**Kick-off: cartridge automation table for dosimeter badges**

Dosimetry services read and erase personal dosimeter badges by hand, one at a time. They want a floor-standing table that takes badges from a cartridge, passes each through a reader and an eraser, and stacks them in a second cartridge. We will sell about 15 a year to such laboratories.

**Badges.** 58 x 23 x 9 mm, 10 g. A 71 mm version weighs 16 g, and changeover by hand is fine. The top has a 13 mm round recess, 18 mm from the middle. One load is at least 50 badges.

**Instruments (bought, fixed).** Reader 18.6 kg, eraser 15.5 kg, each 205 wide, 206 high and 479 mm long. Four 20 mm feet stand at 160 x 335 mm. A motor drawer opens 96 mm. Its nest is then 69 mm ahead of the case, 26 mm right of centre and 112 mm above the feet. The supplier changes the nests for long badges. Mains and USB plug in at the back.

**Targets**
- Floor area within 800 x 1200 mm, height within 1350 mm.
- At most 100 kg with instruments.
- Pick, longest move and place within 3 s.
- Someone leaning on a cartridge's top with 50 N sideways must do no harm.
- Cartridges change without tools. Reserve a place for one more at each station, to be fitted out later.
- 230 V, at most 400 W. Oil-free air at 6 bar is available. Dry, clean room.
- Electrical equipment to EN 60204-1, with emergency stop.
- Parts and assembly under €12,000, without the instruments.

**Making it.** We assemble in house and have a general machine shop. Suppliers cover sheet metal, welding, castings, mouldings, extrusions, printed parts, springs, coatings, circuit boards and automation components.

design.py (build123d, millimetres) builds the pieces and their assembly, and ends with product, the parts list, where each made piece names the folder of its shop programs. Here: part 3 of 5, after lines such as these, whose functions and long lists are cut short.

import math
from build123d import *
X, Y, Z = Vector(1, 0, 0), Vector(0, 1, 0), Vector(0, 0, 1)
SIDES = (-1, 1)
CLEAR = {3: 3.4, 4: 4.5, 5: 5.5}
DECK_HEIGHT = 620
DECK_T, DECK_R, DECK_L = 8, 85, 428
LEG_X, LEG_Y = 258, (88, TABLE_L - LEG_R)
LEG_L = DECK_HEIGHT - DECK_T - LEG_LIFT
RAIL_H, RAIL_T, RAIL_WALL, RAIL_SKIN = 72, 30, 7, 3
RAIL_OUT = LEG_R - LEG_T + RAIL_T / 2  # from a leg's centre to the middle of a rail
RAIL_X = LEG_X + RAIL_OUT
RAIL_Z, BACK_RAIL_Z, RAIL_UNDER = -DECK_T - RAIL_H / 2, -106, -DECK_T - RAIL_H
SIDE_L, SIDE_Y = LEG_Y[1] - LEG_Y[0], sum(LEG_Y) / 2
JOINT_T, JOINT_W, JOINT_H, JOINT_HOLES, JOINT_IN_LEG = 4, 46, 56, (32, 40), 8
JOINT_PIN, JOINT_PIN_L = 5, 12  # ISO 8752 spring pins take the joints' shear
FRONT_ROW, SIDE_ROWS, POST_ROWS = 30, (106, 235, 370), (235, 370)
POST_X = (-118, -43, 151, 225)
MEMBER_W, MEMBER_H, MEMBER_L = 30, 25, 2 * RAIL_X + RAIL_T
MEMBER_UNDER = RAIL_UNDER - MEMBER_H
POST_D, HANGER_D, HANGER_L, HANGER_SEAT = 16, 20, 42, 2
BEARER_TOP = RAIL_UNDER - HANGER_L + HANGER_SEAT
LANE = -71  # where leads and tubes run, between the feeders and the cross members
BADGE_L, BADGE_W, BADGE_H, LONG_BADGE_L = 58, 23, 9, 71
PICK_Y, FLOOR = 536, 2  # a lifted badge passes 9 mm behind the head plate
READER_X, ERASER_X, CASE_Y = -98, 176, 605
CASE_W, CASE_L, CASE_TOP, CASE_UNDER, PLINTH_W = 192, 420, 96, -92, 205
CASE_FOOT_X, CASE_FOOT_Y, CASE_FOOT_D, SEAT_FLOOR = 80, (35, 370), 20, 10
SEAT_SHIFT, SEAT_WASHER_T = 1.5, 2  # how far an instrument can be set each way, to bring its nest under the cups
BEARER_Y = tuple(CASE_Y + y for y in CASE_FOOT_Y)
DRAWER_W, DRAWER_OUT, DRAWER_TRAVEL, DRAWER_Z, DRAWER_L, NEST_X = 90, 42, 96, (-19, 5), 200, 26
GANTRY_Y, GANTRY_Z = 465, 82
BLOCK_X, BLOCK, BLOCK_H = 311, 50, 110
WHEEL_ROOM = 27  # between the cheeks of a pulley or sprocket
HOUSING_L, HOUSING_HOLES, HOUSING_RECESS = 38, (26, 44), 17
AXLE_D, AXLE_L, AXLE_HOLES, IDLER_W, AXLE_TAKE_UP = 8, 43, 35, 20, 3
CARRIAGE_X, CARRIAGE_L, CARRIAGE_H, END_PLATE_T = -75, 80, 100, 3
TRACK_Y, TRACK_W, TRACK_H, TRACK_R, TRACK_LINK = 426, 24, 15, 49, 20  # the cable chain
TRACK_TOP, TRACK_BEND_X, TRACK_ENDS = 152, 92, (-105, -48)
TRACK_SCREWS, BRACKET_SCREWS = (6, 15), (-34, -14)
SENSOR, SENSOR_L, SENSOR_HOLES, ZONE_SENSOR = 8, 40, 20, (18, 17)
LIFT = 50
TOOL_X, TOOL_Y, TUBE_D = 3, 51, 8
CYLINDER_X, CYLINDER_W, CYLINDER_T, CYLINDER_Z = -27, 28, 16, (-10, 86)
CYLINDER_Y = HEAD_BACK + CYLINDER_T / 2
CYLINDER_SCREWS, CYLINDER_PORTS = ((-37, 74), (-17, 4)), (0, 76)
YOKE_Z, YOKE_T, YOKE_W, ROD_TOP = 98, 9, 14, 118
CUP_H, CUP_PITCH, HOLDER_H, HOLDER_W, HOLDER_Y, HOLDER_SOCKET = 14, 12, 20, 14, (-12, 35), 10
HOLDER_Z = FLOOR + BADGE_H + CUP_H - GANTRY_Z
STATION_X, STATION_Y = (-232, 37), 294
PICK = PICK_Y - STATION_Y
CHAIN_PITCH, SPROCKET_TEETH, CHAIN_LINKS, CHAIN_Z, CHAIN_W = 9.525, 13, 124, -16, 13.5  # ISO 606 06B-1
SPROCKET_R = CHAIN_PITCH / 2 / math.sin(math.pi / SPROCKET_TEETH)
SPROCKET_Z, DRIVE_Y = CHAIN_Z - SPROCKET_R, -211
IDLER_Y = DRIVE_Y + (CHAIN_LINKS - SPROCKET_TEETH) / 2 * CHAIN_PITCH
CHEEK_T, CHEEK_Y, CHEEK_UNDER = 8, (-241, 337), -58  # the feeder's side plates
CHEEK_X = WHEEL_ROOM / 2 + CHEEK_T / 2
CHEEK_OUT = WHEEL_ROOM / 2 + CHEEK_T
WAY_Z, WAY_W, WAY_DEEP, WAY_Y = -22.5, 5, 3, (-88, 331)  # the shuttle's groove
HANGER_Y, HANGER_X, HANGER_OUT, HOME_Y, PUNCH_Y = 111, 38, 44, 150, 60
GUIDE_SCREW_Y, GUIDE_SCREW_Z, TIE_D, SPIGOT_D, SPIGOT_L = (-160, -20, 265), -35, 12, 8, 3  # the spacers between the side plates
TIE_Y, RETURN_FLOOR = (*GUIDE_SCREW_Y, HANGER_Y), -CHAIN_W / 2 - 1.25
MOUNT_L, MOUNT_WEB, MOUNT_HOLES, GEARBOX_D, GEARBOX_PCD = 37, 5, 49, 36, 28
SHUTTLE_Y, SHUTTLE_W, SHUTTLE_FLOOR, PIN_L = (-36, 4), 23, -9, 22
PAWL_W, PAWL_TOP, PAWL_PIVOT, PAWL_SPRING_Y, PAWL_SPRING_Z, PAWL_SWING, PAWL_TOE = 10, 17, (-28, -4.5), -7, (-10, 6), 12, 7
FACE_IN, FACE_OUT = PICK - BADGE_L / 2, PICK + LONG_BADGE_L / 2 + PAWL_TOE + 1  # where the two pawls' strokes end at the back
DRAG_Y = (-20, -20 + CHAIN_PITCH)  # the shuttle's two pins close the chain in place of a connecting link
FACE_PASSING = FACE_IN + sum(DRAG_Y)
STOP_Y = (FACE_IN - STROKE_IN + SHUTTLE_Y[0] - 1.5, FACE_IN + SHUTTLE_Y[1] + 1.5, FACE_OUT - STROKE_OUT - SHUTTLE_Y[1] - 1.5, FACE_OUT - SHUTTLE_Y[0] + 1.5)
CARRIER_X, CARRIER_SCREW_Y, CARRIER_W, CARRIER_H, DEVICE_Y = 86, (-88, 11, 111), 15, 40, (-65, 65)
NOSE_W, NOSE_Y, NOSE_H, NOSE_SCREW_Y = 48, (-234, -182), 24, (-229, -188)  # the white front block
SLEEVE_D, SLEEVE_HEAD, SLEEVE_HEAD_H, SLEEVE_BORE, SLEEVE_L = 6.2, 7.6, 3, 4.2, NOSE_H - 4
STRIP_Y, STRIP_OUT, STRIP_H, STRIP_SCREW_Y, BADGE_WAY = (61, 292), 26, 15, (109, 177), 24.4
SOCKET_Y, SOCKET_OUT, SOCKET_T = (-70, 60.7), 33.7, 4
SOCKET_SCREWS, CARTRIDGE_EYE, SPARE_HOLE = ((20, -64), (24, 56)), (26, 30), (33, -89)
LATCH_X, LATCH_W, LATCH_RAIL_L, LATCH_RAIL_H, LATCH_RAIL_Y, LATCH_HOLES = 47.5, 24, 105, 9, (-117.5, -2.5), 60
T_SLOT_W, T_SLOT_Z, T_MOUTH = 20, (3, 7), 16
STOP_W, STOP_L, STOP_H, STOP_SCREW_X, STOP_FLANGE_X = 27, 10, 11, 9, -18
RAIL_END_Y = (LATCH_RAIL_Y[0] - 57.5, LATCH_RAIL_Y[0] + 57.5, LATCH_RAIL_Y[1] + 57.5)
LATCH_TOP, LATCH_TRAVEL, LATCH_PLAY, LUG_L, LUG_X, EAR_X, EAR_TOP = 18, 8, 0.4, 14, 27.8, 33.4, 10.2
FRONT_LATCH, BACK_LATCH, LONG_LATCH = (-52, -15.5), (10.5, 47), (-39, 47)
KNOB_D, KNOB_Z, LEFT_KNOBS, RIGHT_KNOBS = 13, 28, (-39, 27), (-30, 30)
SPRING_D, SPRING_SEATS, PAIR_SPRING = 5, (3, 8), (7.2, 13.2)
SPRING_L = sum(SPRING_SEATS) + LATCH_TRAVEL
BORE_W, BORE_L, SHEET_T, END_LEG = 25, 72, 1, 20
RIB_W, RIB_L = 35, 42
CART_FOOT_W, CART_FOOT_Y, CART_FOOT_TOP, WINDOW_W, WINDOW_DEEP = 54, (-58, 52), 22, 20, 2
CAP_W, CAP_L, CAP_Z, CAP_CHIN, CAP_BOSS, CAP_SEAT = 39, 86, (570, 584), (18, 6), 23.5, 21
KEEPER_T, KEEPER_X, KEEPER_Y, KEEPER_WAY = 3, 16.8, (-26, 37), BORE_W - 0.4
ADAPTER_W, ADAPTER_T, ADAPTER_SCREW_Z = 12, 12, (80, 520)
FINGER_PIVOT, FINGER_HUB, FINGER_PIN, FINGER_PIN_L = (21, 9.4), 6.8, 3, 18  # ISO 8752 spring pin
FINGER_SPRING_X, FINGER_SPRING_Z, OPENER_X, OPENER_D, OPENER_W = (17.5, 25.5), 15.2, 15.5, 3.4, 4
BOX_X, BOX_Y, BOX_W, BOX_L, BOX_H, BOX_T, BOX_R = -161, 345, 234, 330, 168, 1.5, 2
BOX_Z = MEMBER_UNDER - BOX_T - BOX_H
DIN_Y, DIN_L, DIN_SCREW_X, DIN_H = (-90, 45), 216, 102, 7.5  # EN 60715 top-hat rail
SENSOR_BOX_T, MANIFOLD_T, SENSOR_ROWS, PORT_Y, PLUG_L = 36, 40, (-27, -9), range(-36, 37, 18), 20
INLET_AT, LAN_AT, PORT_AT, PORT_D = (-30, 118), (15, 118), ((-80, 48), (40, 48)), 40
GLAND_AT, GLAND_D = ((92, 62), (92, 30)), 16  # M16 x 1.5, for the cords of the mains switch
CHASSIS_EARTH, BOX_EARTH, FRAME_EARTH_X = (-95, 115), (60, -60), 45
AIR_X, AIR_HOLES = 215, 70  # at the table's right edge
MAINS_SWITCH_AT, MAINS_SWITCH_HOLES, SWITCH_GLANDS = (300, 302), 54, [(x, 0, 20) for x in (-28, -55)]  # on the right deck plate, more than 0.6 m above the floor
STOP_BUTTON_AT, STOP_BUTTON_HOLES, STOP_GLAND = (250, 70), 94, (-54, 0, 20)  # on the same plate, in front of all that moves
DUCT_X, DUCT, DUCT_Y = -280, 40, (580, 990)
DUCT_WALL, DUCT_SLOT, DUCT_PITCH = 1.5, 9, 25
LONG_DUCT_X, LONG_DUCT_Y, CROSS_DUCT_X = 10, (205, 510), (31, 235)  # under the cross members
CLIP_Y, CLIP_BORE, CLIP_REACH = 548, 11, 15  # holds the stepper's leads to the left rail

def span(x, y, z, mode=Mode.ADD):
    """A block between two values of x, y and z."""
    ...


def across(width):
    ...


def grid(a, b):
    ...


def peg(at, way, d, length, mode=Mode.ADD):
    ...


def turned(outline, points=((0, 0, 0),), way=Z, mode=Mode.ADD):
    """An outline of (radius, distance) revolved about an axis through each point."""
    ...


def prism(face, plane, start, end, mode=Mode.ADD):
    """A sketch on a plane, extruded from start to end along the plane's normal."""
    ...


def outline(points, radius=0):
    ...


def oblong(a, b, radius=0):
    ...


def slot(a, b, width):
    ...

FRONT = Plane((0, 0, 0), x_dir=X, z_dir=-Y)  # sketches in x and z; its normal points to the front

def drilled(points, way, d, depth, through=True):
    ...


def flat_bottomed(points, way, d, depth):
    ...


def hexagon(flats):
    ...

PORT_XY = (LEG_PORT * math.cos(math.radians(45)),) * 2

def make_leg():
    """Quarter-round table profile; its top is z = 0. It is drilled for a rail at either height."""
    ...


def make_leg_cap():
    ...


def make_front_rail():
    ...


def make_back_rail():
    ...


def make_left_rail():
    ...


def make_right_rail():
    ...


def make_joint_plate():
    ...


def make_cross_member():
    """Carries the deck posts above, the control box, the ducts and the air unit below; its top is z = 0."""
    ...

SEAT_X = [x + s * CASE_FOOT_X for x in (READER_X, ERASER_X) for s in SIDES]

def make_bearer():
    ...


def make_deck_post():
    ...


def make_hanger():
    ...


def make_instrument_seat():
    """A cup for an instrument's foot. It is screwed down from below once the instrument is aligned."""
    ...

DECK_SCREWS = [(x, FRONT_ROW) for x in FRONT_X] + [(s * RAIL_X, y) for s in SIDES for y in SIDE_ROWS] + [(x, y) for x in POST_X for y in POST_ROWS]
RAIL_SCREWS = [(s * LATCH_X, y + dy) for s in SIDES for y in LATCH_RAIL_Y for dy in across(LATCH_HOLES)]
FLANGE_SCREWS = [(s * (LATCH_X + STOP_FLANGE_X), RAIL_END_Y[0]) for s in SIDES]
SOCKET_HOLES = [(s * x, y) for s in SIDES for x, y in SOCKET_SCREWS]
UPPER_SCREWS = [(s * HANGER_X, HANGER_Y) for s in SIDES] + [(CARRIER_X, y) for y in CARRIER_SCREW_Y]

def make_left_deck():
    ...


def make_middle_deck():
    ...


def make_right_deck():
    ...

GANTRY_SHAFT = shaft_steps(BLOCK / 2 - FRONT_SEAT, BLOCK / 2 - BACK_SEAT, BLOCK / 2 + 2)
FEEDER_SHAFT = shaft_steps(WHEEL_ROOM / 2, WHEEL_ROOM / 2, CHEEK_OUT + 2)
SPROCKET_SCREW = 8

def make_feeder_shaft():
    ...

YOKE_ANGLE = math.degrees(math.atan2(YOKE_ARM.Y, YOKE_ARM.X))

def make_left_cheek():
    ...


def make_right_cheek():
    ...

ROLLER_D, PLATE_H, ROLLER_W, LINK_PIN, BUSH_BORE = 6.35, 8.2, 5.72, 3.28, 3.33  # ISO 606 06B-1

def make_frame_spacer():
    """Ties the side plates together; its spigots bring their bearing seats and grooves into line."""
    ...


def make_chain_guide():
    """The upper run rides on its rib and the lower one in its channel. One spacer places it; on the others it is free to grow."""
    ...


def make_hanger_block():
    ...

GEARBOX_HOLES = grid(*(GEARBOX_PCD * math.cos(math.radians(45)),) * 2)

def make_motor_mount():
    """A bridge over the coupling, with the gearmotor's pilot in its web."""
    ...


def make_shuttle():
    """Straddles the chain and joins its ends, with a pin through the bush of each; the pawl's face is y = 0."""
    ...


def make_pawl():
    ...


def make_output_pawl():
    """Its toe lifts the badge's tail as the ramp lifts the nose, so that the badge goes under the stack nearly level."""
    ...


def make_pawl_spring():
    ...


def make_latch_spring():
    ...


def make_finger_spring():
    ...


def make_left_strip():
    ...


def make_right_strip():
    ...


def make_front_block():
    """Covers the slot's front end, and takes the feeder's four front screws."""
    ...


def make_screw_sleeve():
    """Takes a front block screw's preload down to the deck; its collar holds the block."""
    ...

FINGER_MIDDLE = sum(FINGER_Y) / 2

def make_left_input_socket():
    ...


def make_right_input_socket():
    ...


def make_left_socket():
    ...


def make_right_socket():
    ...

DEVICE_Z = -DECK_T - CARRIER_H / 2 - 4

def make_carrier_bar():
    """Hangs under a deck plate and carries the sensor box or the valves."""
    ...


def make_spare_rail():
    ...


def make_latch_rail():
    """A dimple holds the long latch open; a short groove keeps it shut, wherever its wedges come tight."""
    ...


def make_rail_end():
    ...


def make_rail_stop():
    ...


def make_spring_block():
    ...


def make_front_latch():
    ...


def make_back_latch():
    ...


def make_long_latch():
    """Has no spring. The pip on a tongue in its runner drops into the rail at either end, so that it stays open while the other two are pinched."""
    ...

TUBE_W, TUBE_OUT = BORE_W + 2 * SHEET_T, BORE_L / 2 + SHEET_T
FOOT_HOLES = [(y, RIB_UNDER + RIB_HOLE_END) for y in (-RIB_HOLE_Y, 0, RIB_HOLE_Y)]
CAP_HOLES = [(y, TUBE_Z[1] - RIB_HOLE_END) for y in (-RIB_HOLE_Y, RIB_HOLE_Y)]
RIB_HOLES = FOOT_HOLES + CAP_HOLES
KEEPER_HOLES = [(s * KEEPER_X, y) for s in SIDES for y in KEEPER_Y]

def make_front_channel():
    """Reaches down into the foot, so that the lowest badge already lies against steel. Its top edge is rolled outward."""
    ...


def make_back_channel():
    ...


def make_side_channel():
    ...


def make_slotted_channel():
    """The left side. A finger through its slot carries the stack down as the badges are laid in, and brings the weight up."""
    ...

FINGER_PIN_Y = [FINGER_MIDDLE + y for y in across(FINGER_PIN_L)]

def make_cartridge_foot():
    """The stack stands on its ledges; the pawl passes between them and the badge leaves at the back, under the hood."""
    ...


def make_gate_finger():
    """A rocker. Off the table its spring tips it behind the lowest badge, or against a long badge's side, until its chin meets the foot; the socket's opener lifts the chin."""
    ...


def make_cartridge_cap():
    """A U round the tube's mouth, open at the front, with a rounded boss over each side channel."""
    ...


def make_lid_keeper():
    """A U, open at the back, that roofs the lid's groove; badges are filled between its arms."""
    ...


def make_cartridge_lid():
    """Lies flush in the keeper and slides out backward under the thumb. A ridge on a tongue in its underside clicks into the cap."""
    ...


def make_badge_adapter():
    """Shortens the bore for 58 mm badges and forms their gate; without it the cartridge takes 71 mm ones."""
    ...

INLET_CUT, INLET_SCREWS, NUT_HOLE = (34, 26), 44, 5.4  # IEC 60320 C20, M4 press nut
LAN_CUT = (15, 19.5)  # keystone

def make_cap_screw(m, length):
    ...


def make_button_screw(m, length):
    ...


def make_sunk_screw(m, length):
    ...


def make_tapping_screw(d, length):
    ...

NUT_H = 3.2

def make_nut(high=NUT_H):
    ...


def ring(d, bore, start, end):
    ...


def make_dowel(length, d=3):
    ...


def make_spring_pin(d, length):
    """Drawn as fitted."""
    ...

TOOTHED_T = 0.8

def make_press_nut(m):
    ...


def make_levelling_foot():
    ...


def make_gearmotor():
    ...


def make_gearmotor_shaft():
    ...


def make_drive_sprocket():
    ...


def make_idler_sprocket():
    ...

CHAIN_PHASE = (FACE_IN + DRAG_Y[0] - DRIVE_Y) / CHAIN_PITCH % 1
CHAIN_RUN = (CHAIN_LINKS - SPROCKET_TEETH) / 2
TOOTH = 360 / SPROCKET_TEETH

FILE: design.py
def roller(link):
    """Where a roller lies, in y and z, counted from the top of the drive sprocket."""
    back, link = divmod(link, CHAIN_LINKS / 2)
    turn = math.radians(max(link - CHAIN_RUN, 0) * TOOTH)
    y, z = (min(link, CHAIN_RUN) - CHAIN_RUN / 2) * CHAIN_PITCH + SPROCKET_R * math.sin(turn), SPROCKET_R * math.cos(turn)
    return (DRIVE_Y + IDLER_Y) / 2 + (-y if back else y), SPROCKET_Z + (-z if back else z)


def make_chain():
    """An open length with an inner link at each end, whose bushes take the shuttle's pins; the plates of each side are drawn as one band."""
    rollers = [roller(k + CHAIN_PHASE) for k in range(CHAIN_LINKS)]
    ends = (DRIVE_Y, SPROCKET_Z), (IDLER_Y, SPROCKET_Z)
    band = slot(*ends, 2 * SPROCKET_R + PLATE_H) - slot(*ends, 2 * SPROCKET_R - PLATE_H)
    plates, inner = 5.3, ROLLER_W / 2
    with BuildPart() as p:
        for s in SIDES:
            prism(band, Plane.YZ, *sorted((s * inner, s * plates)))
        pin = [(LINK_PIN / 2, CHAIN_W / 2), (LINK_PIN / 2, plates - 1), (ROLLER_D / 2, plates - 1)]
        turned([(0, CHAIN_W / 2), *pin, *[(r, -x) for r, x in reversed(pin)], (0, -CHAIN_W / 2)], [(0, y, z) for y, z in rollers], X)
        drilled([(-CHAIN_W / 2, FACE_IN + y, CHAIN_Z) for y in DRAG_Y], X, BUSH_BORE, CHAIN_W)
    return p.part


def track_point(distance):
    """Place and heading along the cable chain, from its moving end."""
    upper, bend = TRACK_BEND_X - TRACK_ENDS[0], math.pi * TRACK_R
    turn = min(max(distance - upper, 0), bend) / TRACK_R
    x = TRACK_ENDS[0] + min(distance, upper) + TRACK_R * math.sin(turn) - max(distance - upper - bend, 0)
    return x, TRACK_TOP - TRACK_R + TRACK_R * math.cos(turn), -math.degrees(turn)


TRACK_L = 2 * TRACK_BEND_X - sum(TRACK_ENDS) + math.pi * TRACK_R
TRACK_WALL = 1.8


def track_band(height):
    middle = TRACK_TOP - TRACK_R
    with BuildSketch() as s:
        with Locations((TRACK_BEND_X, middle)):
            Circle(TRACK_R + height / 2)
            Circle(TRACK_R - height / 2, mode=Mode.SUBTRACT)
            Rectangle(2 * TRACK_R, 3 * TRACK_R, align=(Align.MAX, Align.CENTER), mode=Mode.SUBTRACT)
        for end, z in zip(TRACK_ENDS, (middle + TRACK_R, middle - TRACK_R)):
            add(oblong((end, TRACK_BEND_X), [z + dz for dz in across(height)]))
    return s.sketch


def make_cable_chain():
    """Its links are drawn as one piece."""
    inside = TRACK_W - 5
    joints = [track_point(k * TRACK_LINK + 3) for k in range(1, round(TRACK_L / TRACK_LINK) - 1)]
    places = [Pos(x, 0, z) * Rot(0, -turn, 0) for x, z, turn in joints]
    with BuildPart() as p:
        prism(track_band(TRACK_H), FRONT, *across(TRACK_W))
        prism(track_band(TRACK_H - 2 * TRACK_WALL), FRONT, *across(inside), Mode.SUBTRACT)
        with Locations(*places[1:]):
            Box(7, inside - 5, TRACK_H + 2, mode=Mode.SUBTRACT)
        with Locations(*places), GridLocations(0, TRACK_W, 1, 2):
            Box(1.2, 2.4, TRACK_H + 2, mode=Mode.SUBTRACT)
        for end, z in zip(TRACK_ENDS, (TRACK_TOP, TRACK_TOP - 2 * TRACK_R)):
            span((end, end + 20), across(inside), (z, z + TRACK_H), Mode.SUBTRACT)
            drilled([(end + x, 0, z - TRACK_H / 2 + TRACK_WALL) for x in TRACK_SCREWS], -Z, CLEAR[3], TRACK_WALL)
    return p.part


def make_block_sensor():
    with BuildPart() as p:
        Box(SENSOR_L, SENSOR, SENSOR)
        drilled([(x, 0, SENSOR / 2) for x in across(SENSOR_HOLES)], -Z, 3.2, SENSOR)
    return p.part


BARREL_L = 28


def make_barrel_sensor():
    """Its eye is at z = 0."""
    with BuildPart() as p:
        peg((0, 0, 0), Z, 4, BARREL_L)
    return p.part


PISTON_Z, PISTON_H = CYLINDER_Z[0] + 14, 10
SWITCH_Z = (10, 10 + LIFT)


def make_cylinder():
    with BuildPart() as p:
        prism(oblong(across(CYLINDER_W), across(CYLINDER_T), 2), Plane.XY, *CYLINDER_Z)
        peg((0, 0, PISTON_Z), Z, 10, LIFT + PISTON_H, Mode.SUBTRACT)
        peg((0, 0, PISTON_Z), Z, 4.1, CYLINDER_Z[1] - PISTON_Z, Mode.SUBTRACT)
        drilled([(x - CYLINDER_X, CYLINDER_T / 2, z) for x, z in CYLINDER_SCREWS], -Y, CLEAR[3], CYLINDER_T)
        flat_bottomed([(0, CYLINDER_T / 2, z) for z in CYLINDER_PORTS], -Y, 5, 4.5)
        peg((-CYLINDER_W / 2 + 1.5, 0, CYLINDER_Z[0]), Z, 4, 78, Mode.SUBTRACT)  # the switches' slot
    return p.part


def make_piston_rod():
    with BuildPart() as p:
        peg((0, 0, PISTON_Z), Z, 9.9, PISTON_H)
        peg((0, 0, PISTON_Z), Z, 4, ROD_TOP - PISTON_Z)
    return p.part


def make_cylinder_switch():
    with BuildPart() as p:
        Cylinder(2, 16)
    return p.part


def make_elbow(high):
    """M5 push-in elbow; its mouth points to +x."""
    with BuildPart() as p:
        peg((0, 0, 0), -Z, 5, 3.5)
        extrude(hexagon(8), 3)
        peg((0, 0, 3), Z, 8, high - 3)
        peg((0, 0, 7), X, 7.6, 13)
        peg((0, 0, -3.5), Z, 2, 10.5, Mode.SUBTRACT)
        peg((0, 0, 7), X, 2, 13, Mode.SUBTRACT)
    return p.part


def make_suction_cup():
    """The rod nuts are set so that the bellows give 2 mm on the badge; drawn as pressed."""
    with BuildPart() as p:
        turned([(1, 3.5), (2.5, 3.5), (2.5, 0), (4, 0), (4, -5), (2.8, -6), (5, -8.5), (2.8, -11), (5, 0.4 - CUP_H), (5, -CUP_H), (4.2, -CUP_H), (1, -11)])
    return p.part


def make_knob():
    with BuildPart() as p:
        with Locations((0, 0, KNOB_Z - LATCH_TOP)):
            Sphere(KNOB_D / 2)
        peg((0, 0, 0), Z, 6.5, 5)
        peg((0, 0, 0), -Z, 4, 6)
    return p.part


def make_instrument():
    """Reader and eraser have the same case; its front is y = 0."""
    with BuildPart() as p:
        span(across(CASE_W), (0, CASE_L), (CASE_UNDER, CASE_TOP))
        fillet(p.edges().filter_by(Axis.Y).group_by(Axis.Z)[-1], 1.5)
        span(across(PLINTH_W), (4, CASE_L - 4), (CASE_UNDER - 6, CASE_UNDER))
        for x in across(2 * CASE_FOOT_X):
            for y in CASE_FOOT_Y:
                peg((x, y, CASE_UNDER), -Z, CASE_FOOT_D, CASE_UNDER - BEARER_TOP - SEAT_FLOOR)
        for y in (100, 216):
            turned([(0, 0), (5.5, 0), (5.5, 0.8), (3.8, 0.8), (2, 2.6), (0, 2.6)], [(0, y, CASE_TOP)])
        span((-72, -42), (CASE_L, CASE_L + 17), (-58, -36))  # mains plug
        span((-18, -6), (CASE_L, CASE_L + 17), (-52, -41))  # USB type B plug
        deep = DRAWER_L - DRAWER_OUT
        span(across(DRAWER_W + 0.4), (0, deep), (DRAWER_Z[0], DRAWER_Z[1] + 0.3), Mode.SUBTRACT)
        span([NEST_X + x for x in across(BADGE_W + 4)], (0, 60), (0, FLOOR + BADGE_H + 1), Mode.SUBTRACT)
        span(across(20), (deep - DRAWER_TRAVEL - 10, deep), (DRAWER_Z[0] - 5, DRAWER_Z[0]), Mode.SUBTRACT)
    return p.part


NEST_Y = PICK_Y - CASE_Y + DRAWER_TRAVEL


def make_drawer():
    back = DRAWER_L - DRAWER_OUT
    with BuildPart() as p:
        span(across(DRAWER_W), (-DRAWER_OUT, back), DRAWER_Z)
        chamfer(p.edges().filter_by(Axis.X).group_by(Axis.Y)[0], 2)
        span(across(19.6), (back - 10, back), (DRAWER_Z[0] - 4.5, DRAWER_Z[0]))
        prism(Pos(NEST_X, NEST_Y) * oblong(across(BADGE_W + 0.6), across(BADGE_L + 0.6), 1.5), Plane.XY, FLOOR, DRAWER_Z[1], Mode.SUBTRACT)
        chamfer(p.faces().sort_by(Axis.Z)[-1].inner_wires()[0].edges(), 1.2)
    return p.part

def make_keypad():
    with BuildPart() as p:
        prism(oblong((2, 76), (28, 80), 2), FRONT, 0, 1)
        turned([(4.5, 1), (6.5, 1), (6.5, 1.8), (4.5, 1.8)], [(14, 0, 68)], -Y)
        for z in (75, 68, 61):
            peg((66, -1, z), -Y, 3.5, 1)
    return p.part


def make_badge():
    with BuildPart() as p:
        prism(oblong(across(BADGE_W), across(BADGE_L), 1.5), Plane.XY, 0, BADGE_H)
        turned([(0, 0), (6.5, 0), (3.5, 2), (0, 2)], [(0, 18, BADGE_H)], -Z, Mode.SUBTRACT)
        for s in SIDES:
            span((s * (BADGE_W / 2 - 0.4), s * BADGE_W), across(BADGE_L), (BADGE_H - 2.5, BADGE_H - 2), Mode.SUBTRACT)  # the seam of its two shells
        span(across(BADGE_W - 4), (-BADGE_L / 2, 0.5 - BADGE_L / 2), [BADGE_H / 2 + z for z in across(2.5)], Mode.SUBTRACT)  # the end of its detector card
    return p.part


def make_duct():
    with BuildPart() as p:
        span(across(DUCT), DUCT_Y, (0, DUCT))
        span(across(DUCT - 2 * DUCT_WALL), DUCT_Y, (DUCT_WALL, DUCT - DUCT_WALL), Mode.SUBTRACT)
        with Locations((0, sum(DUCT_Y) / 2, DUCT / 2)), GridLocations(0, DUCT_PITCH, 1, 16):
            Box(DUCT, DUCT_SLOT, DUCT - 14, mode=Mode.SUBTRACT)
    return p.part


def both_sides(half):
    return outline(half + [(-x, z) for x, z in reversed(half)])


def duct_slots(ends):
    return range(ends[0] + 15, ends[1] - 10, DUCT_PITCH)


def hung_duct(ends, screws):
    """A slotted duct along y that hangs by its base at z = 0; the lid grips a bead on each wall."""
    out, neck, rim = DUCT / 2, DUCT / 2 - DUCT_WALL, DUCT_WALL - DUCT
    wall = [(out, 0), (out, rim + 7), (neck - 0.6, rim + 5), (neck - 0.6, rim + 2), (neck, rim + 2), (neck, rim), (neck - 2, rim), (neck - 2, rim + 6), (neck, rim + 8), (neck, -DUCT_WALL)]
    prism(outline([(-out, 0), *wall, *[(-x, z) for x, z in wall[:0:-1]]]), FRONT, -ends[1], -ends[0])
    with Locations(*[(0, y, -DUCT / 2 - 3) for y in duct_slots(ends)]):
        Box(DUCT, DUCT_SLOT, DUCT - 6, mode=Mode.SUBTRACT)
    drilled([(0, y, 0) for y in screws], -Z, CLEAR[5], DUCT_WALL)


LONG_DUCT_SCREWS, CROSS_DUCT_SCREWS = POST_ROWS, (FRAME_EARTH_X, AIR_X - AIR_HOLES / 2)


def make_long_duct():
    """Its fingers are broken out where the cross duct meets it."""
    with BuildPart() as p:
        hung_duct(LONG_DUCT_Y, LONG_DUCT_SCREWS)
        span((0, DUCT), (duct_slots(LONG_DUCT_Y)[0], duct_slots(LONG_DUCT_Y)[2]), (-DUCT, -6), Mode.SUBTRACT)
    return p.part


def make_cross_duct():
    with BuildPart() as p:
        hung_duct(CROSS_DUCT_X, CROSS_DUCT_SCREWS)
    return p.part


def make_duct_lid(ends):
    out, neck, rim = DUCT / 2, DUCT / 2 - DUCT_WALL, DUCT_WALL - DUCT
    with BuildPart() as p:
        prism(both_sides([(out, -DUCT), (out, rim + 4), (neck, rim + 4), (neck - 0.5, rim + 2.1), (neck + 0.1, rim + 2.1), (neck + 0.1, rim)]), FRONT, -ends[1], -ends[0])
    return p.part


def make_cable_clip():
    """A P-clip; it lies on z = 0 with its screw at the origin and its loop toward +x."""
    r, band = CLIP_BORE / 2 + 1.5, 12
    with BuildPart() as p:
        peg((CLIP_REACH, -band / 2, r), Y, 2 * r, band)
        span((-band / 2, CLIP_REACH), across(band), (0, 1.5))
        peg((CLIP_REACH, -band / 2, r), Y, CLIP_BORE, band, Mode.SUBTRACT)
        drilled([(0, 0, 0)], Z, CLEAR[5], 1.5)
    return p.part


GLAND_L, GLAND_NUT_H = 25, 5


def make_gland():
    with BuildPart() as p:
        turned([(0, -8), (GLAND_D / 2, -8), (GLAND_D / 2, 0), (7.6, 0), (7.6, 5.5), (10.6, 5.5), (10.6, 19), (7.6, GLAND_L), (0, GLAND_L)])
        extrude(hexagon(19), 3.5)
        peg((0, 0, -8), Z, 9.5, GLAND_L + 8, Mode.SUBTRACT)
    return p.part


def make_gland_nut():
    with BuildPart() as p:
        extrude(hexagon(22), GLAND_NUT_H)
        peg((0, 0, 0), Z, GLAND_D, GLAND_NUT_H, Mode.SUBTRACT)
    return p.part


def make_din_rail():
    half = [(13.5, 0), (13.5, 6.5), (17.5, 6.5), (17.5, DIN_H), (12.5, DIN_H), (12.5, 1)]
    with BuildPart() as p:
        prism(outline(half + [(-y, z) for y, z in reversed(half)]), Plane.YZ, *across(DIN_L))
        drilled([(x, 0, 1) for x in across(2 * DIN_SCREW_X)], -Z, CLEAR[4], 1)
    return p.part


def din_device(width, length, height, terminals):
    """A module that clips on a top-hat rail, with a row of terminals on each shoulder; the rail's top is z = 0."""
    with BuildPart() as p:
        span(across(width), across(length), (-3, height - 12))
        span(across(width), across(length - 24), (0, height))
        span(across(width), across(35.2), (-1, 0), Mode.SUBTRACT)
        span(across(width), across(33.8), (-3, 0), Mode.SUBTRACT)
        with Locations((0, 0, height - 12)), GridLocations(width / terminals, length - 12, terminals, 2):
            Cylinder(1.8, 8, mode=Mode.SUBTRACT)
    return p.part


INLET_TABS = ((-6.5, -4), (6.5, -4), (0, 4))


def make_inlet():
    with BuildPart() as p:
        prism(oblong(across(INLET_SCREWS + 10), across(INLET_CUT[1] + 8), 4), Plane.XY, 0, 3)
        prism(oblong(across(INLET_CUT[0] - 0.4), across(INLET_CUT[1] - 0.4), 2), Plane.XY, -26, 0)
        prism(oblong(across(29), across(21), 3), Plane.XY, -20, 3, Mode.SUBTRACT)
        for x, y in INLET_TABS:
            span((x - 2.4, x + 2.4), (y - 1, y + 1), (-34, -6))
        drilled([(x, 0, 3) for x in across(INLET_SCREWS)], -Z, CLEAR[3], 3)
    return p.part


def snapped_in(cut, deep):
    """A bezel on the wall, a body through its cut-out and two barbs behind it."""
    wide, high = cut
    prism(oblong(across(wide + 3), across(high + 3), 1), Plane.XY, 0, 2)
    prism(oblong(across(wide - 0.2), across(high - 0.2), 0.5), Plane.XY, -deep, 0)
    barbs = [(high / 2 - 0.2, -8), (high / 2 + 0.5, -BOX_T - 0.5), (high / 2 + 0.5, -BOX_T)]
    prism(outline(barbs + [(-y, z) for y, z in reversed(barbs)]), Plane.YZ, *across(wide / 2))


LAN_DEEP = 28


def make_mains_switch():
    """An isolator in its own housing, drawn upside down. It stands on the right deck plate, and its glands reach down through the deck."""
    with BuildPart() as p:
        prism(oblong(across(68), (-70, -2), 6), Plane.YZ, -68, -16)
        span((-60, 10), across(68), (-3, 0))
        for gland in SWITCH_GLANDS:
            peg(gland, -Z, 19, 24)
        drilled([(0, y, 0) for y in across(MAINS_SWITCH_HOLES)], -Z, CLEAR[5], 3)
    return p.part


def make_switch_handle():
    with BuildPart() as p:
        peg((-16, 0, -38), X, 44, 8)
        prism(oblong(across(10), (-58, -18), 4), Plane.YZ, -8, 16)
    return p.part


def make_network_socket():
    with BuildPart() as p:
        snapped_in(LAN_CUT, LAN_DEEP)
        span(across(11.9), across(8.4), (-12, 2), Mode.SUBTRACT)
    return p.part


PORT_WAYS = [(11.5 * math.cos(math.radians(a)), 11.5 * math.sin(math.radians(a))) for a in range(30, 360, 60)] + [(0, 0)]


def make_grommet():
    """Each way grips its cable; all are drawn at the largest cable's size."""
    r = PORT_D / 2
    with BuildPart() as p:
        turned([(0, -BOX_T - 2), (r + 2, -BOX_T - 2), (r + 2, -BOX_T), (r, -BOX_T), (r, 0), (r + 3, 0), (r + 3, 4), (0, 4)])
        drilled([(x, y, 4) for x, y in PORT_WAYS], -Z, 7, BOX_T + 6)
    return p.part


def carried(thick, rows, plugs):
    """A device on a carrier bar: a flange with two holes, and rows of ports that point down. It is drawn with its angled M8 plugs, as (x, y, way)."""
    lane = LANE - DEVICE_Z
    with BuildPart() as p:
        span((-5, 0), across(DEVICE_Y[1] - DEVICE_Y[0] + 12), across(30))
        span((-thick, 0), across(DEVICE_Y[1] - DEVICE_Y[0] - 14), across(30))
        for x in rows:
            for y in PORT_Y:
                peg((x, y, -15), -Z, 9, 8)
        for x, y, way in plugs:
            peg((x, y, -23), -Z, 10, -23 - lane + 5)
            peg((x, y, lane), X * way, 8, PLUG_L)
        drilled([(-5, y, 0) for y in DEVICE_Y], X, CLEAR[4], 5)
    return p.part


SENSOR_PLUGS = [(x, y, way) for x, way in zip(SENSOR_ROWS, SIDES) for y in PORT_Y]
VALVE_PLUG = (-MANIFOLD_T / 2, PORT_Y[0], 1)


def make_air_unit():
    """Shut-off valve, filter-regulator, dump valve and pressure switch; G1/4 inlet at +x."""
    with BuildPart() as p:
        span(across(AIR_HOLES + 16), (-15, 30), (-3, 0))
        span(across(AIR_HOLES + 16), (27, 30), (-70, 0))
        span((-80, 80), (30, 70), (-80, -40))
        peg((20, 50, -80), -Z, 34, 70)
        peg((20, 50, -40), Z, 30, 32)
        peg((20, 70, -60), Y, 27, 10)
        peg((60, 50, -40), Z, 24, 16)
        span((-32, -8), (36, 64), (-40, -6))
        span((-72, -48), (38, 62), (-40, -16))
        peg((80, 50, -60), X, 17, 8)
        peg((88, 50, -60), -X, 13.2, 12, Mode.SUBTRACT)
        peg((-80, 50, -60), -X, 12, 12)
        drilled([(x, 0, 0) for x in across(AIR_HOLES)], -Z, CLEAR[5], 3)
    return p.part


BUTTON_X, BUTTON_Y, BUTTON_Z = -8, (-18, 22), -24


def make_stop_housing():
    """Drawn upside down. It stands on the right deck plate with its buttons to the front, and its gland reaches down through the deck."""
    with BuildPart() as p:
        span((-40, 12), across(STOP_BUTTON_HOLES + 12), (-3, 0))
        prism(oblong(across(STOP_BUTTON_HOLES - 14), [BUTTON_Z + z for z in across(44)], 5), Plane.YZ, BUTTON_X - 70, BUTTON_X)
        peg(STOP_GLAND, -Z, 15, 24)
        drilled([(0, y, 0) for y in across(STOP_BUTTON_HOLES)], -Z, CLEAR[5], 3)
    return p.part


def make_stop_button():
    with BuildPart() as p:
        turned([(0, 0), (14, 0), (14, 20), (19, 22), (19, 28), (13, 33), (0, 34)], [(BUTTON_X, BUTTON_Y[0], BUTTON_Z)], X)
    return p.part


def make_reset_button():
    with BuildPart() as p:
        turned([(0, 0), (14, 0), (14, 10), (11, 10), (11, 9), (0, 9)], [(BUTTON_X, BUTTON_Y[1], BUTTON_Z)], X)
    return p.part


# ---------------------------------------------------------------- places

DECK = Pos(0, 0, DECK_HEIGHT)
HERE = Location()
PLACES = {}  # the places of each piece's copies, in the order of their numbers


def fit(name, piece, *places):
    PLACES[name] = [DECK * place for place in places]
    return [place * piece for place in PLACES[name]]


def facing(at, way, x=None):
    """A place whose z points that way."""
    return Plane(at, x_dir=x, z_dir=way).location


def at(frames, points, way=Z, x=None):
    return [frame * facing(p, way, x) for frame in frames for p in points]


def on(frames, *places):
    return [frame * place for frame in frames for place in places]


def paired(frames, x, points):
    """On both sides of each frame, at that distance and facing outward."""
    return on(frames, *[facing((s * x, y, z), X * s) for s in SIDES for y, z in points])


ABOUT = Rot(0, 0, 180)
LEGS = [Pos(s * LEG_X, y, -DECK_T) * Rot(0, 0, turn) for s, y, turn in ((-1, LEG_Y[0], 180), (1, LEG_Y[0], -90), (-1, LEG_Y[1], 90), (1, LEG_Y[1], 0))]
RAILS = [Pos(0, LEG_Y[0] - RAIL_OUT, RAIL_Z), Pos(0, LEG_Y[1] + RAIL_OUT, BACK_RAIL_Z) * ABOUT, *[Pos(s * RAIL_X, SIDE_Y, RAIL_Z) * Rot(0, 0, s * 90) for s in SIDES]]
JOINTS = [rail_at * facing((s * (length / 2 + JOINT_IN_LEG - JOINT_HOLES[0] / 2), RAIL_T / 2, 0), Y, X)
          for rail_at, length in zip(RAILS, (2 * LEG_X, 2 * LEG_X, SIDE_L, SIDE_L)) for s in SIDES]
MEMBERS = [Pos(0, y, RAIL_UNDER) for y in POST_ROWS]
BEARERS = [Pos(0, y, BEARER_TOP) for y in BEARER_Y]
RAIL_POINTS = lambda z: [(x, 0, z) for x in across(2 * RAIL_X)]
INSTRUMENTS = [Pos(x, CASE_Y, 0) for x in (READER_X, ERASER_X)]

STATIONS = [Pos(x, STATION_Y, 0) for x in STATION_X]
SHUTTLES = [STATIONS[0] * Pos(0, FACE_IN, 0), STATIONS[1] * Pos(0, FACE_PASSING, 0) * ABOUT]
toward = lambda angle: (0, math.sin(math.radians(angle)), math.cos(math.radians(angle)))
FEEDER_DRIVES = at(STATIONS, [(0, DRIVE_Y, SPROCKET_Z)], X, toward((CHAIN_PHASE + 6) * TOOTH))
FEEDER_IDLERS = at(STATIONS, [(0, IDLER_Y, SPROCKET_Z)], X, Y)
MOUNTS = on(STATIONS, Pos(CHEEK_OUT, DRIVE_Y, SPROCKET_Z))
GEARMOTORS = at(MOUNTS, [(MOUNT_L, 0, 0)], X, Y)
DEVICES = on(STATIONS, Pos(CARRIER_X - CARRIER_W / 2, 0, DEVICE_Z))
SENSOR_NUTS = [facing((-CHEEK_OUT, HOME_Y, WAY_Z), -X, Y), facing((-STRIP_OUT, PICK, FLOOR + 4), -X, Y), facing((-CARTRIDGE_EYE[0], CARTRIDGE_EYE[1], -DECK_T), -Z, Y)]
LEFT_RAILS, RIGHT_RAILS = on(STATIONS, Pos(-LATCH_X, 0, 0)), on(STATIONS, Pos(LATCH_X, 0, 0))
RAIL_SIDES = on(STATIONS, Pos(-LATCH_X, 0, 0) * ABOUT, Pos(LATCH_X, 0, 0))
KNOBS = [(-LATCH_X, y, LATCH_TOP) for y in LEFT_KNOBS] + [(LATCH_X, y, LATCH_TOP) for y in RIGHT_KNOBS]
LATCH_SPRINGS = [(PAIR_SPRING[0] - LATCH_X, FRONT_LATCH[1] - SPRING_SEATS[1], PAIR_SPRING[1]),
                 (PAIR_SPRING[0] - LATCH_X, BACK_LATCH[0] + SPRING_SEATS[1] - SPRING_L, PAIR_SPRING[1])]
FINGER_SEATS = [(x, FINGER_MIDDLE, FINGER_SPRING_Z) for x in FINGER_SPRING_X]
LEFT_RIBS, RIGHT_RIBS = (on(STATIONS, Pos(s * RIB_W / 2, 0, 0) * Rot(0, 0, s * 90)) for s in SIDES)

GANTRY = Pos(0, GANTRY_Y, GANTRY_Z)
LEFT_BLOCK, RIGHT_BLOCK = GANTRY * Pos(-BLOCK_X, 0, 0), GANTRY * Pos(BLOCK_X, 0, 0)
GANTRY_FEET = on([LEFT_BLOCK * ABOUT, RIGHT_BLOCK], Pos(0, 0, -BLOCK_H / 2))
BLOCK_TOPS = on([LEFT_BLOCK, RIGHT_BLOCK], Pos(0, 0, BLOCK_H / 2))
GANTRY_DRIVE, GANTRY_IDLER = LEFT_BLOCK * facing((0, 0, 0), Y, X), RIGHT_BLOCK * facing((0, 0, 0), Y, X)
STEPPER = GANTRY_DRIVE * Pos(0, 0, BLOCK / 2 + HOUSING_L)
DRIVES, IDLERS = [*FEEDER_DRIVES, GANTRY_DRIVE], [*FEEDER_IDLERS, GANTRY_IDLER]
SHAFTS = list(zip(DRIVES, (FEEDER_SHAFT, FEEDER_SHAFT, GANTRY_SHAFT), (SPROCKET_SCREW, SPROCKET_SCREW, 0)))
SHAFT_BEARINGS = [frame * Pos(0, 0, z) for frame, steps, _ in SHAFTS for z in (steps[0][1], steps[2][1])]
IDLER_BEARINGS = on(IDLERS, Pos(0, 0, -IDLER_W / 2), Pos(0, 0, IDLER_W / 2 - 5))
COUPLINGS = [frame * Pos(0, 0, steps[3][1]) for frame, steps, _ in SHAFTS]
CARRIAGE = GANTRY * Pos(CARRIAGE_X, 0, 0)
END_PLATES = [CARRIAGE * facing((s * CARRIAGE_L / 2, 0, 0), X * s, Y) for s in SIDES]
CYLINDER = CARRIAGE * Pos(CYLINDER_X, CYLINDER_Y, 0)
YOKE = CYLINDER * Pos(0, 0, YOKE_Z) * Rot(0, 0, YOKE_ANGLE)
HOLDER = CARRIAGE * Pos(TOOL_X, TOOL_Y, HOLDER_Z)
TRACK_SEATS = lambda end, z: [(end + x, TRACK_Y, z - TRACK_H / 2 + TRACK_WALL) for x in TRACK_SCREWS]

BOX = Pos(BOX_X, BOX_Y, BOX_Z)
INLET, LAN, *PORTS = at([BOX], [(x, BOX_L / 2, z) for x, z in (INLET_AT, LAN_AT, *PORT_AT)], Y, X)
GLANDS = at([BOX], [(x, BOX_L / 2, z) for x, z in GLAND_AT], Y, X)
hung = lambda points, under=0: at([BOX], [(x, y, BOX_H - under) for x, y in points], -Z, -X)
EARTH_STUDS, FRAME_EARTH = [*hung([CHASSIS_EARTH], -BOX_T), BOX * Pos(*BOX_EARTH, 0)], facing((FRAME_EARTH_X, POST_ROWS[1], MEMBER_UNDER), -Z)
EARTH_CLAMPS = on(EARTH_STUDS, Pos(0, 0, BOX_T)) + on(EARTH_STUDS[:1], Pos(0, 0, BOX_T + TOOTHED_T + NUT_H))  # the onward lead has a second nut
AIR_UNIT, MAINS_SWITCH, STOP_BUTTON = Pos(AIR_X, POST_ROWS[1], MEMBER_UNDER), facing((*MAINS_SWITCH_AT, 0), -Z, X), facing((*STOP_BUTTON_AT, 0), -Z, -Y)
LONG_DUCT, CROSS_DUCT = Pos(LONG_DUCT_X, 0, MEMBER_UNDER), Pos(0, POST_ROWS[0], MEMBER_UNDER) * Rot(0, 0, -90)
DUCT_SEATS = [duct * facing((0, y, -DUCT_WALL), -Z) for duct, screws in ((LONG_DUCT, LONG_DUCT_SCREWS), (CROSS_DUCT, CROSS_DUCT_SCREWS)) for y in screws]
CLIP = facing((RAIL_T / 2 - RAIL_X, CLIP_Y - CLIP_REACH, RAIL_Z), X, Y)
# name: rail, place along it, (width, length, height, terminals in a row)
MODULES = {"Power supply": (0, -66, (63, 125, 114, 6)), "Circuit breaker": (0, -11.5, (36, 85, 75, 2)), "Safety relay": (0, 85, (22.5, 100, 114, 4)),
           "Terminal strip": (0, 40, (62, 55, 45, 12)), "Controller": (1, -47, (100, 90, 60, 16)), "Stepper driver": (1, 23, (34, 100, 76, 6)),
           "Fuse terminals": (1, 50, (16, 64, 50, 2)), "Drive contactor": (1, 69, (18, 85, 70, 3)), "Instrument contactor": (1, 88, (18, 85, 70, 3))}


def module(name):
    row, x, sizes = MODULES[name]
    return fit(name, din_device(*sizes), *hung([(x, DIN_Y[row])], DIN_H))


if __name__ == "__main__":
    instrument, drawer = make_instrument(), make_drawer()
    assembly = Compound(children=[
        *fit("Leg", make_leg(), *LEGS),  # Leg
        *fit("Levelling foot", make_levelling_foot(), *at(LEGS, [(*PORT_XY, -LEG_L)])),  # Levelling foot
        *fit("Leg cap", make_leg_cap(), *LEGS[2:]),  # Leg cap
        *fit("Front rail", make_front_rail(), RAILS[0]),  # Front rail
        *fit("Back rail", make_back_rail(), RAILS[1]),  # Back rail
        *fit("Left rail", make_left_rail(), RAILS[2]),  # Left rail
        *fit("Right rail", make_right_rail(), RAILS[3]),  # Right rail
        *fit("Joint plate", make_joint_plate(), *JOINTS),  # Joint plate
        *fit("Joint pin", make_spring_pin(JOINT_PIN, JOINT_PIN_L), *at(JOINTS, [(x, 0, JOINT_T) for x in across(JOINT_HOLES[0])])),  # Joint pin
        *fit("Joint screw", make_cap_screw(5, 12), *at(JOINTS, [(x, y, JOINT_T) for x, y in grid(*JOINT_HOLES)])),  # Joint screw
        *fit("Cross member", make_cross_member(), *MEMBERS),  # Cross member
        *fit("Member screw", make_cap_screw(5, 35), *at(MEMBERS, RAIL_POINTS(-MEMBER_H), -Z)),  # Member screw
        *fit("Deck post", make_deck_post(), *at(MEMBERS, [(x, 0, 0) for x in POST_X])),  # Deck post
        *fit("Post screw", make_cap_screw(5, 30), *at(MEMBERS, [(x, 0, 5.5 - MEMBER_H) for x in POST_X], -Z)),  # Post screw
        *fit("Bearer", make_bearer(), *BEARERS),  # Bearer
        *fit("Hanger", make_hanger(), *at(BEARERS, RAIL_POINTS(-HANGER_SEAT))),  # Hanger
        *fit("Bearer screw", make_cap_screw(5, 75), *at(BEARERS, RAIL_POINTS(-MEMBER_H), -Z)),  # Bearer screw
        *fit("Instrument seat", make_instrument_seat(), *at(BEARERS, [(x, 0, 0) for x in SEAT_X])),  # Instrument seat
        *fit("Seat washer", ring(15, 5.3, 0, SEAT_WASHER_T), *at(BEARERS, [(x, 0, -MEMBER_H) for x in SEAT_X], -Z)),  # Seat washer
        *fit("Seat screw", make_cap_screw(5, 35), *at(BEARERS, [(x, 0, -MEMBER_H - SEAT_WASHER_T) for x in SEAT_X], -Z)),  # Seat screw
        *fit("Wiring duct", make_duct(), Pos(DUCT_X, 0, BEARER_TOP)),  # Wiring duct
        *fit("Left deck", make_left_deck(), HERE),  # Left deck
        *fit("Middle deck", make_middle_deck(), HERE),  # Middle deck
        *fit("Right deck", make_right_deck(), HERE),  # Right deck
        *fit("Deck screw", make_sunk_screw(5, 20), *[Pos(x, y, 0) for x, y in DECK_SCREWS]),  # Deck screw
        *fit("Reader", instrument, INSTRUMENTS[0]),  # Reader
        *fit("Reader drawer", drawer, INSTRUMENTS[0] * Pos(0, -DRAWER_TRAVEL, 0)),  # Reader drawer
        *fit("Eraser", instrument, INSTRUMENTS[1]),  # Eraser
        *fit("Eraser drawer", drawer, INSTRUMENTS[1]),  # Eraser drawer
        *fit("Keypad", make_keypad(), *INSTRUMENTS),  # Keypad
        *fit("Badge", make_badge(), Pos(READER_X + NEST_X, PICK_Y, FLOOR)),  # Badge

        *fit("Left side plate", make_left_cheek(), *STATIONS),  # Left side plate
        *fit("Right side plate", make_right_cheek(), *STATIONS),  # Right side plate
        *fit("Chain guide", make_chain_guide(), *STATIONS),  # Chain guide
        *fit("Frame spacer", make_frame_spacer(), *at(STATIONS, [(0, y, GUIDE_SCREW_Z) for y in TIE_Y], X)),  # Frame spacer
        *fit("Guide screw", make_cap_screw(4, 16), *paired(STATIONS, CHEEK_OUT, [(y, GUIDE_SCREW_Z) for y in GUIDE_SCREW_Y])),  # Guide screw
        *fit("Hanger block", make_hanger_block(), *on(STATIONS, Pos(0, HANGER_Y, 0) * ABOUT, Pos(0, HANGER_Y, 0))),  # Hanger block
        *fit("Hanger screw", make_cap_screw(4, 40), *paired(STATIONS, HANGER_OUT, [(HANGER_Y, GUIDE_SCREW_Z)])),  # Hanger screw
        *fit("Carrier bar", make_carrier_bar(), *on(STATIONS, Pos(CARRIER_X, 0, 0))),  # Carrier bar
        *fit("Feeder screw", make_cap_screw(5, 12), *at(STATIONS, [(x, y, -5) for x, y in UPPER_SCREWS])),  # Feeder screw
        *fit("Stop pin", make_dowel(CHEEK_T), *[frame * facing((-WHEEL_ROOM / 2, y, WAY_Z), -X) for frame, ys in zip(STATIONS, (STOP_Y[:2], STOP_Y[2:])) for y in ys]),  # Stop pin
        *fit("Feeder shaft", make_feeder_shaft(), *FEEDER_DRIVES),  # Feeder shaft
        *fit("Drive sprocket", make_drive_sprocket(), *FEEDER_DRIVES),  # Drive sprocket
        *fit("Idler sprocket", make_idler_sprocket(), *at(STATIONS, [(0, IDLER_Y, SPROCKET_Z)], X, toward((CHAIN_PHASE - 0.5) * TOOTH))),  # Idler sprocket
        *fit("Feeder chain", make_chain(), *STATIONS),  # Feeder chain
        *fit("Motor mount", make_motor_mount(), *MOUNTS),  # Motor mount
        *fit("Mount screw", make_cap_screw(4, 45), *at(MOUNTS, [(MOUNT_L, y, 0) for y in across(MOUNT_HOLES)], X)),  # Mount screw
        *fit("Gearmotor", make_gearmotor(), *GEARMOTORS),  # Gearmotor
        *fit("Gearmotor shaft", make_gearmotor_shaft(), *on(FEEDER_DRIVES, Pos(0, 0, CHEEK_OUT + MOUNT_L))),  # Gearmotor shaft
        *fit("Gearmotor screw", make_cap_screw(3, 10), *at(GEARMOTORS, [(x, y, -MOUNT_WEB) for x, y in GEARBOX_HOLES], -Z)),  # Gearmotor screw
        *fit("Shuttle", make_shuttle(), *SHUTTLES),  # Shuttle
        *fit("Pawl", make_pawl(), SHUTTLES[0]),  # Pawl
        *fit("Output pawl", make_output_pawl(), SHUTTLES[1]),  # Output pawl
        *fit("Pawl spring", make_pawl_spring(), *at(SHUTTLES, [(0, PAWL_SPRING_Y, PAWL_SPRING_Z[0])])),  # Pawl spring
        *fit("Pawl pin", make_dowel(PIN_L), *at(SHUTTLES, [(-PIN_L / 2, *PAWL_PIVOT)], X)),  # Pawl pin
        *fit("Chain pin", make_dowel(PIN_L), *at(SHUTTLES, [(-PIN_L / 2, y, CHAIN_Z) for y in DRAG_Y], X)),  # Chain pin
        *fit("Left track strip", make_left_strip(), *STATIONS),  # Left track strip
        *fit("Right track strip", make_right_strip(), *STATIONS),  # Right track strip
        *fit("Strip screw", make_sunk_screw(4, 30), *at(STATIONS, [(s * CHEEK_X, y, STRIP_H) for s in SIDES for y in STRIP_SCREW_Y])),  # Strip screw
        *fit("Front block", make_front_block(), *STATIONS),  # Front block
        *fit("Screw sleeve", make_screw_sleeve(), *at(STATIONS, [(s * CHEEK_X, y, 0) for s in SIDES for y in NOSE_SCREW_Y])),  # Screw sleeve
        *fit("Front block screw", make_cap_screw(4, 35), *at(STATIONS, [(s * CHEEK_X, y, SLEEVE_L) for s in SIDES for y in NOSE_SCREW_Y])),  # Front block screw
        *fit("Left input socket", make_left_input_socket(), STATIONS[0]),  # Left input socket
        *fit("Right input socket", make_right_input_socket(), STATIONS[0]),  # Right input socket
        *fit("Left socket", make_left_socket(), STATIONS[1]),  # Left socket
        *fit("Right socket", make_right_socket(), STATIONS[1]),  # Right socket
        *fit("Socket screw", make_sunk_screw(3, 10), *at(STATIONS, [(x, y, SOCKET_T) for x, y in SOCKET_HOLES])),  # Socket screw
        *fit("Shuttle home sensor", make_barrel_sensor(), *at(STATIONS, [(-WHEEL_ROOM / 2 - WAY_DEEP - 0.5, HOME_Y, WAY_Z)], -X)),  # Shuttle home sensor
        *fit("Pick point sensor", make_barrel_sensor(), *at(STATIONS, [(-BADGE_WAY / 2 - 1, PICK, FLOOR + 4)], -X)),  # Pick point sensor
        *fit("Cartridge sensor", make_barrel_sensor(), *at(STATIONS, [(-CARTRIDGE_EYE[0], CARTRIDGE_EYE[1], SOCKET_T - 2)], -Z)),  # Cartridge sensor
        *fit("Sensor nut", make_nut(2), *on(STATIONS, *SENSOR_NUTS)),  # Sensor nut
        *fit("Sensor box", carried(SENSOR_BOX_T, SENSOR_ROWS, SENSOR_PLUGS), DEVICES[0]),  # Sensor box
        *fit("Valve manifold", carried(MANIFOLD_T, VALVE_PLUG[:1], [VALVE_PLUG]), DEVICES[1]),  # Valve manifold
        *fit("Device screw", make_cap_screw(4, 12), *at(DEVICES, [(-5, y, 0) for y in DEVICE_Y], -X)),  # Device screw

        *fit("Spare rail", make_spare_rail(), *at(STATIONS, [(s * LATCH_X, LATCH_RAIL_Y[0], 0) for s in SIDES])),  # Spare rail
        *fit("Latch rail", make_latch_rail(), *at(STATIONS, [(s * LATCH_X, LATCH_RAIL_Y[1], 0) for s in SIDES])),  # Latch rail
        *fit("Rail screw", make_sunk_screw(3, 10), *at(STATIONS, [(x, y, T_SLOT_Z[0]) for x, y in RAIL_SCREWS])),  # Rail screw
        *fit("Rail end", make_rail_end(), *[Pos(0, RAIL_END_Y[0], 0) * side for side in RAIL_SIDES]),  # Rail end
        *fit("Rail stop", make_rail_stop(), *[Pos(0, y, 0) * side for y in RAIL_END_Y[1:] for side in RAIL_SIDES]),  # Rail stop
        *fit("Stop screw", make_cap_screw(3, 16), *[Pos(0, y, STOP_H - 3) * side * Pos(STOP_SCREW_X, 0, 0) for y in RAIL_END_Y for side in RAIL_SIDES]),  # Stop screw
        *fit("Flange screw", make_button_screw(3, 10), *at(STATIONS, [(x, y, 3) for x, y in FLANGE_SCREWS])),  # Flange screw

        *fit("Spring block", make_spring_block(), *on(LEFT_RAILS, Pos(0, LATCH_RAIL_Y[1], 0))),  # Spring block
        *fit("Spring block screw", make_cap_screw(3, 20), *on(LEFT_RAILS, Pos(0, LATCH_RAIL_Y[1], LATCH_TOP - 4))),  # Spring block screw
        *fit("Front latch", make_front_latch(), *LEFT_RAILS),  # Front latch
        *fit("Back latch", make_back_latch(), *LEFT_RAILS),  # Back latch
        *fit("Long latch", make_long_latch(), *RIGHT_RAILS),  # Long latch
        *fit("Latch spring", make_latch_spring(), *at(STATIONS, LATCH_SPRINGS, Y)),  # Latch spring
        *fit("Knob insert", ring(5, 4, -6, 0), *at(STATIONS, KNOBS)),  # Knob insert
        *fit("Ball knob", make_knob(), *at(STATIONS, KNOBS)),  # Ball knob

        *fit("Front channel", make_front_channel(), *on(STATIONS, Pos(0, -TUBE_OUT, 0))),  # Front channel
        *fit("Back channel", make_back_channel(), *on(STATIONS, Pos(0, TUBE_OUT, 0) * ABOUT)),  # Back channel
        *fit("Side channel", make_side_channel(), *RIGHT_RIBS),  # Side channel
        *fit("Slotted side channel", make_slotted_channel(), *LEFT_RIBS),  # Slotted side channel
        *fit("Channel nut", make_press_nut(3), *on(STATIONS, *[facing((s * (RIB_W / 2 - SHEET_T), y, z), -X * s) for s in SIDES for y, z in RIB_HOLES])),  # Channel nut
        *fit("Cartridge foot", make_cartridge_foot(), *STATIONS),  # Cartridge foot
        *fit("Cartridge foot screw", make_button_screw(3, 8), *paired(STATIONS, CART_FOOT_W / 2 - 4, FOOT_HOLES)),  # Cartridge foot screw
        *fit("Gate finger", make_gate_finger(), *STATIONS),  # Gate finger
        *fit("Finger pin", make_spring_pin(FINGER_PIN, FINGER_PIN_L), *at(STATIONS, [(FINGER_PIVOT[0], FINGER_PIN_Y[1], FINGER_PIVOT[1])], Y)),  # Finger pin
        *fit("Finger spring", make_finger_spring(), *at(STATIONS, FINGER_SEATS[:1], X)),  # Finger spring
        *fit("Cartridge cap", make_cartridge_cap(), *STATIONS),  # Cartridge cap
        *fit("Cartridge cap screw", make_button_screw(3, 8), *paired(STATIONS, CAP_SEAT, CAP_HOLES)),  # Cartridge cap screw
        *fit("Lid keeper", make_lid_keeper(), *on(STATIONS, Pos(0, 0, CAP_Z[1]))),  # Lid keeper
        *fit("Keeper screw", make_tapping_screw(2.2, 9.5), *at(STATIONS, [(x, y, CAP_Z[1] + KEEPER_T) for x, y in KEEPER_HOLES])),  # Keeper screw
        *fit("Cartridge lid", make_cartridge_lid(), *STATIONS),  # Cartridge lid
        *fit("Badge adapter", make_badge_adapter(), *on(STATIONS, Pos(0, BORE_L / 2, 0))),  # Badge adapter
        *fit("Adapter screw", make_button_screw(3, 8), *at(STATIONS, [(0, TUBE_OUT, z) for z in ADAPTER_SCREW_Z], Y)),  # Adapter screw
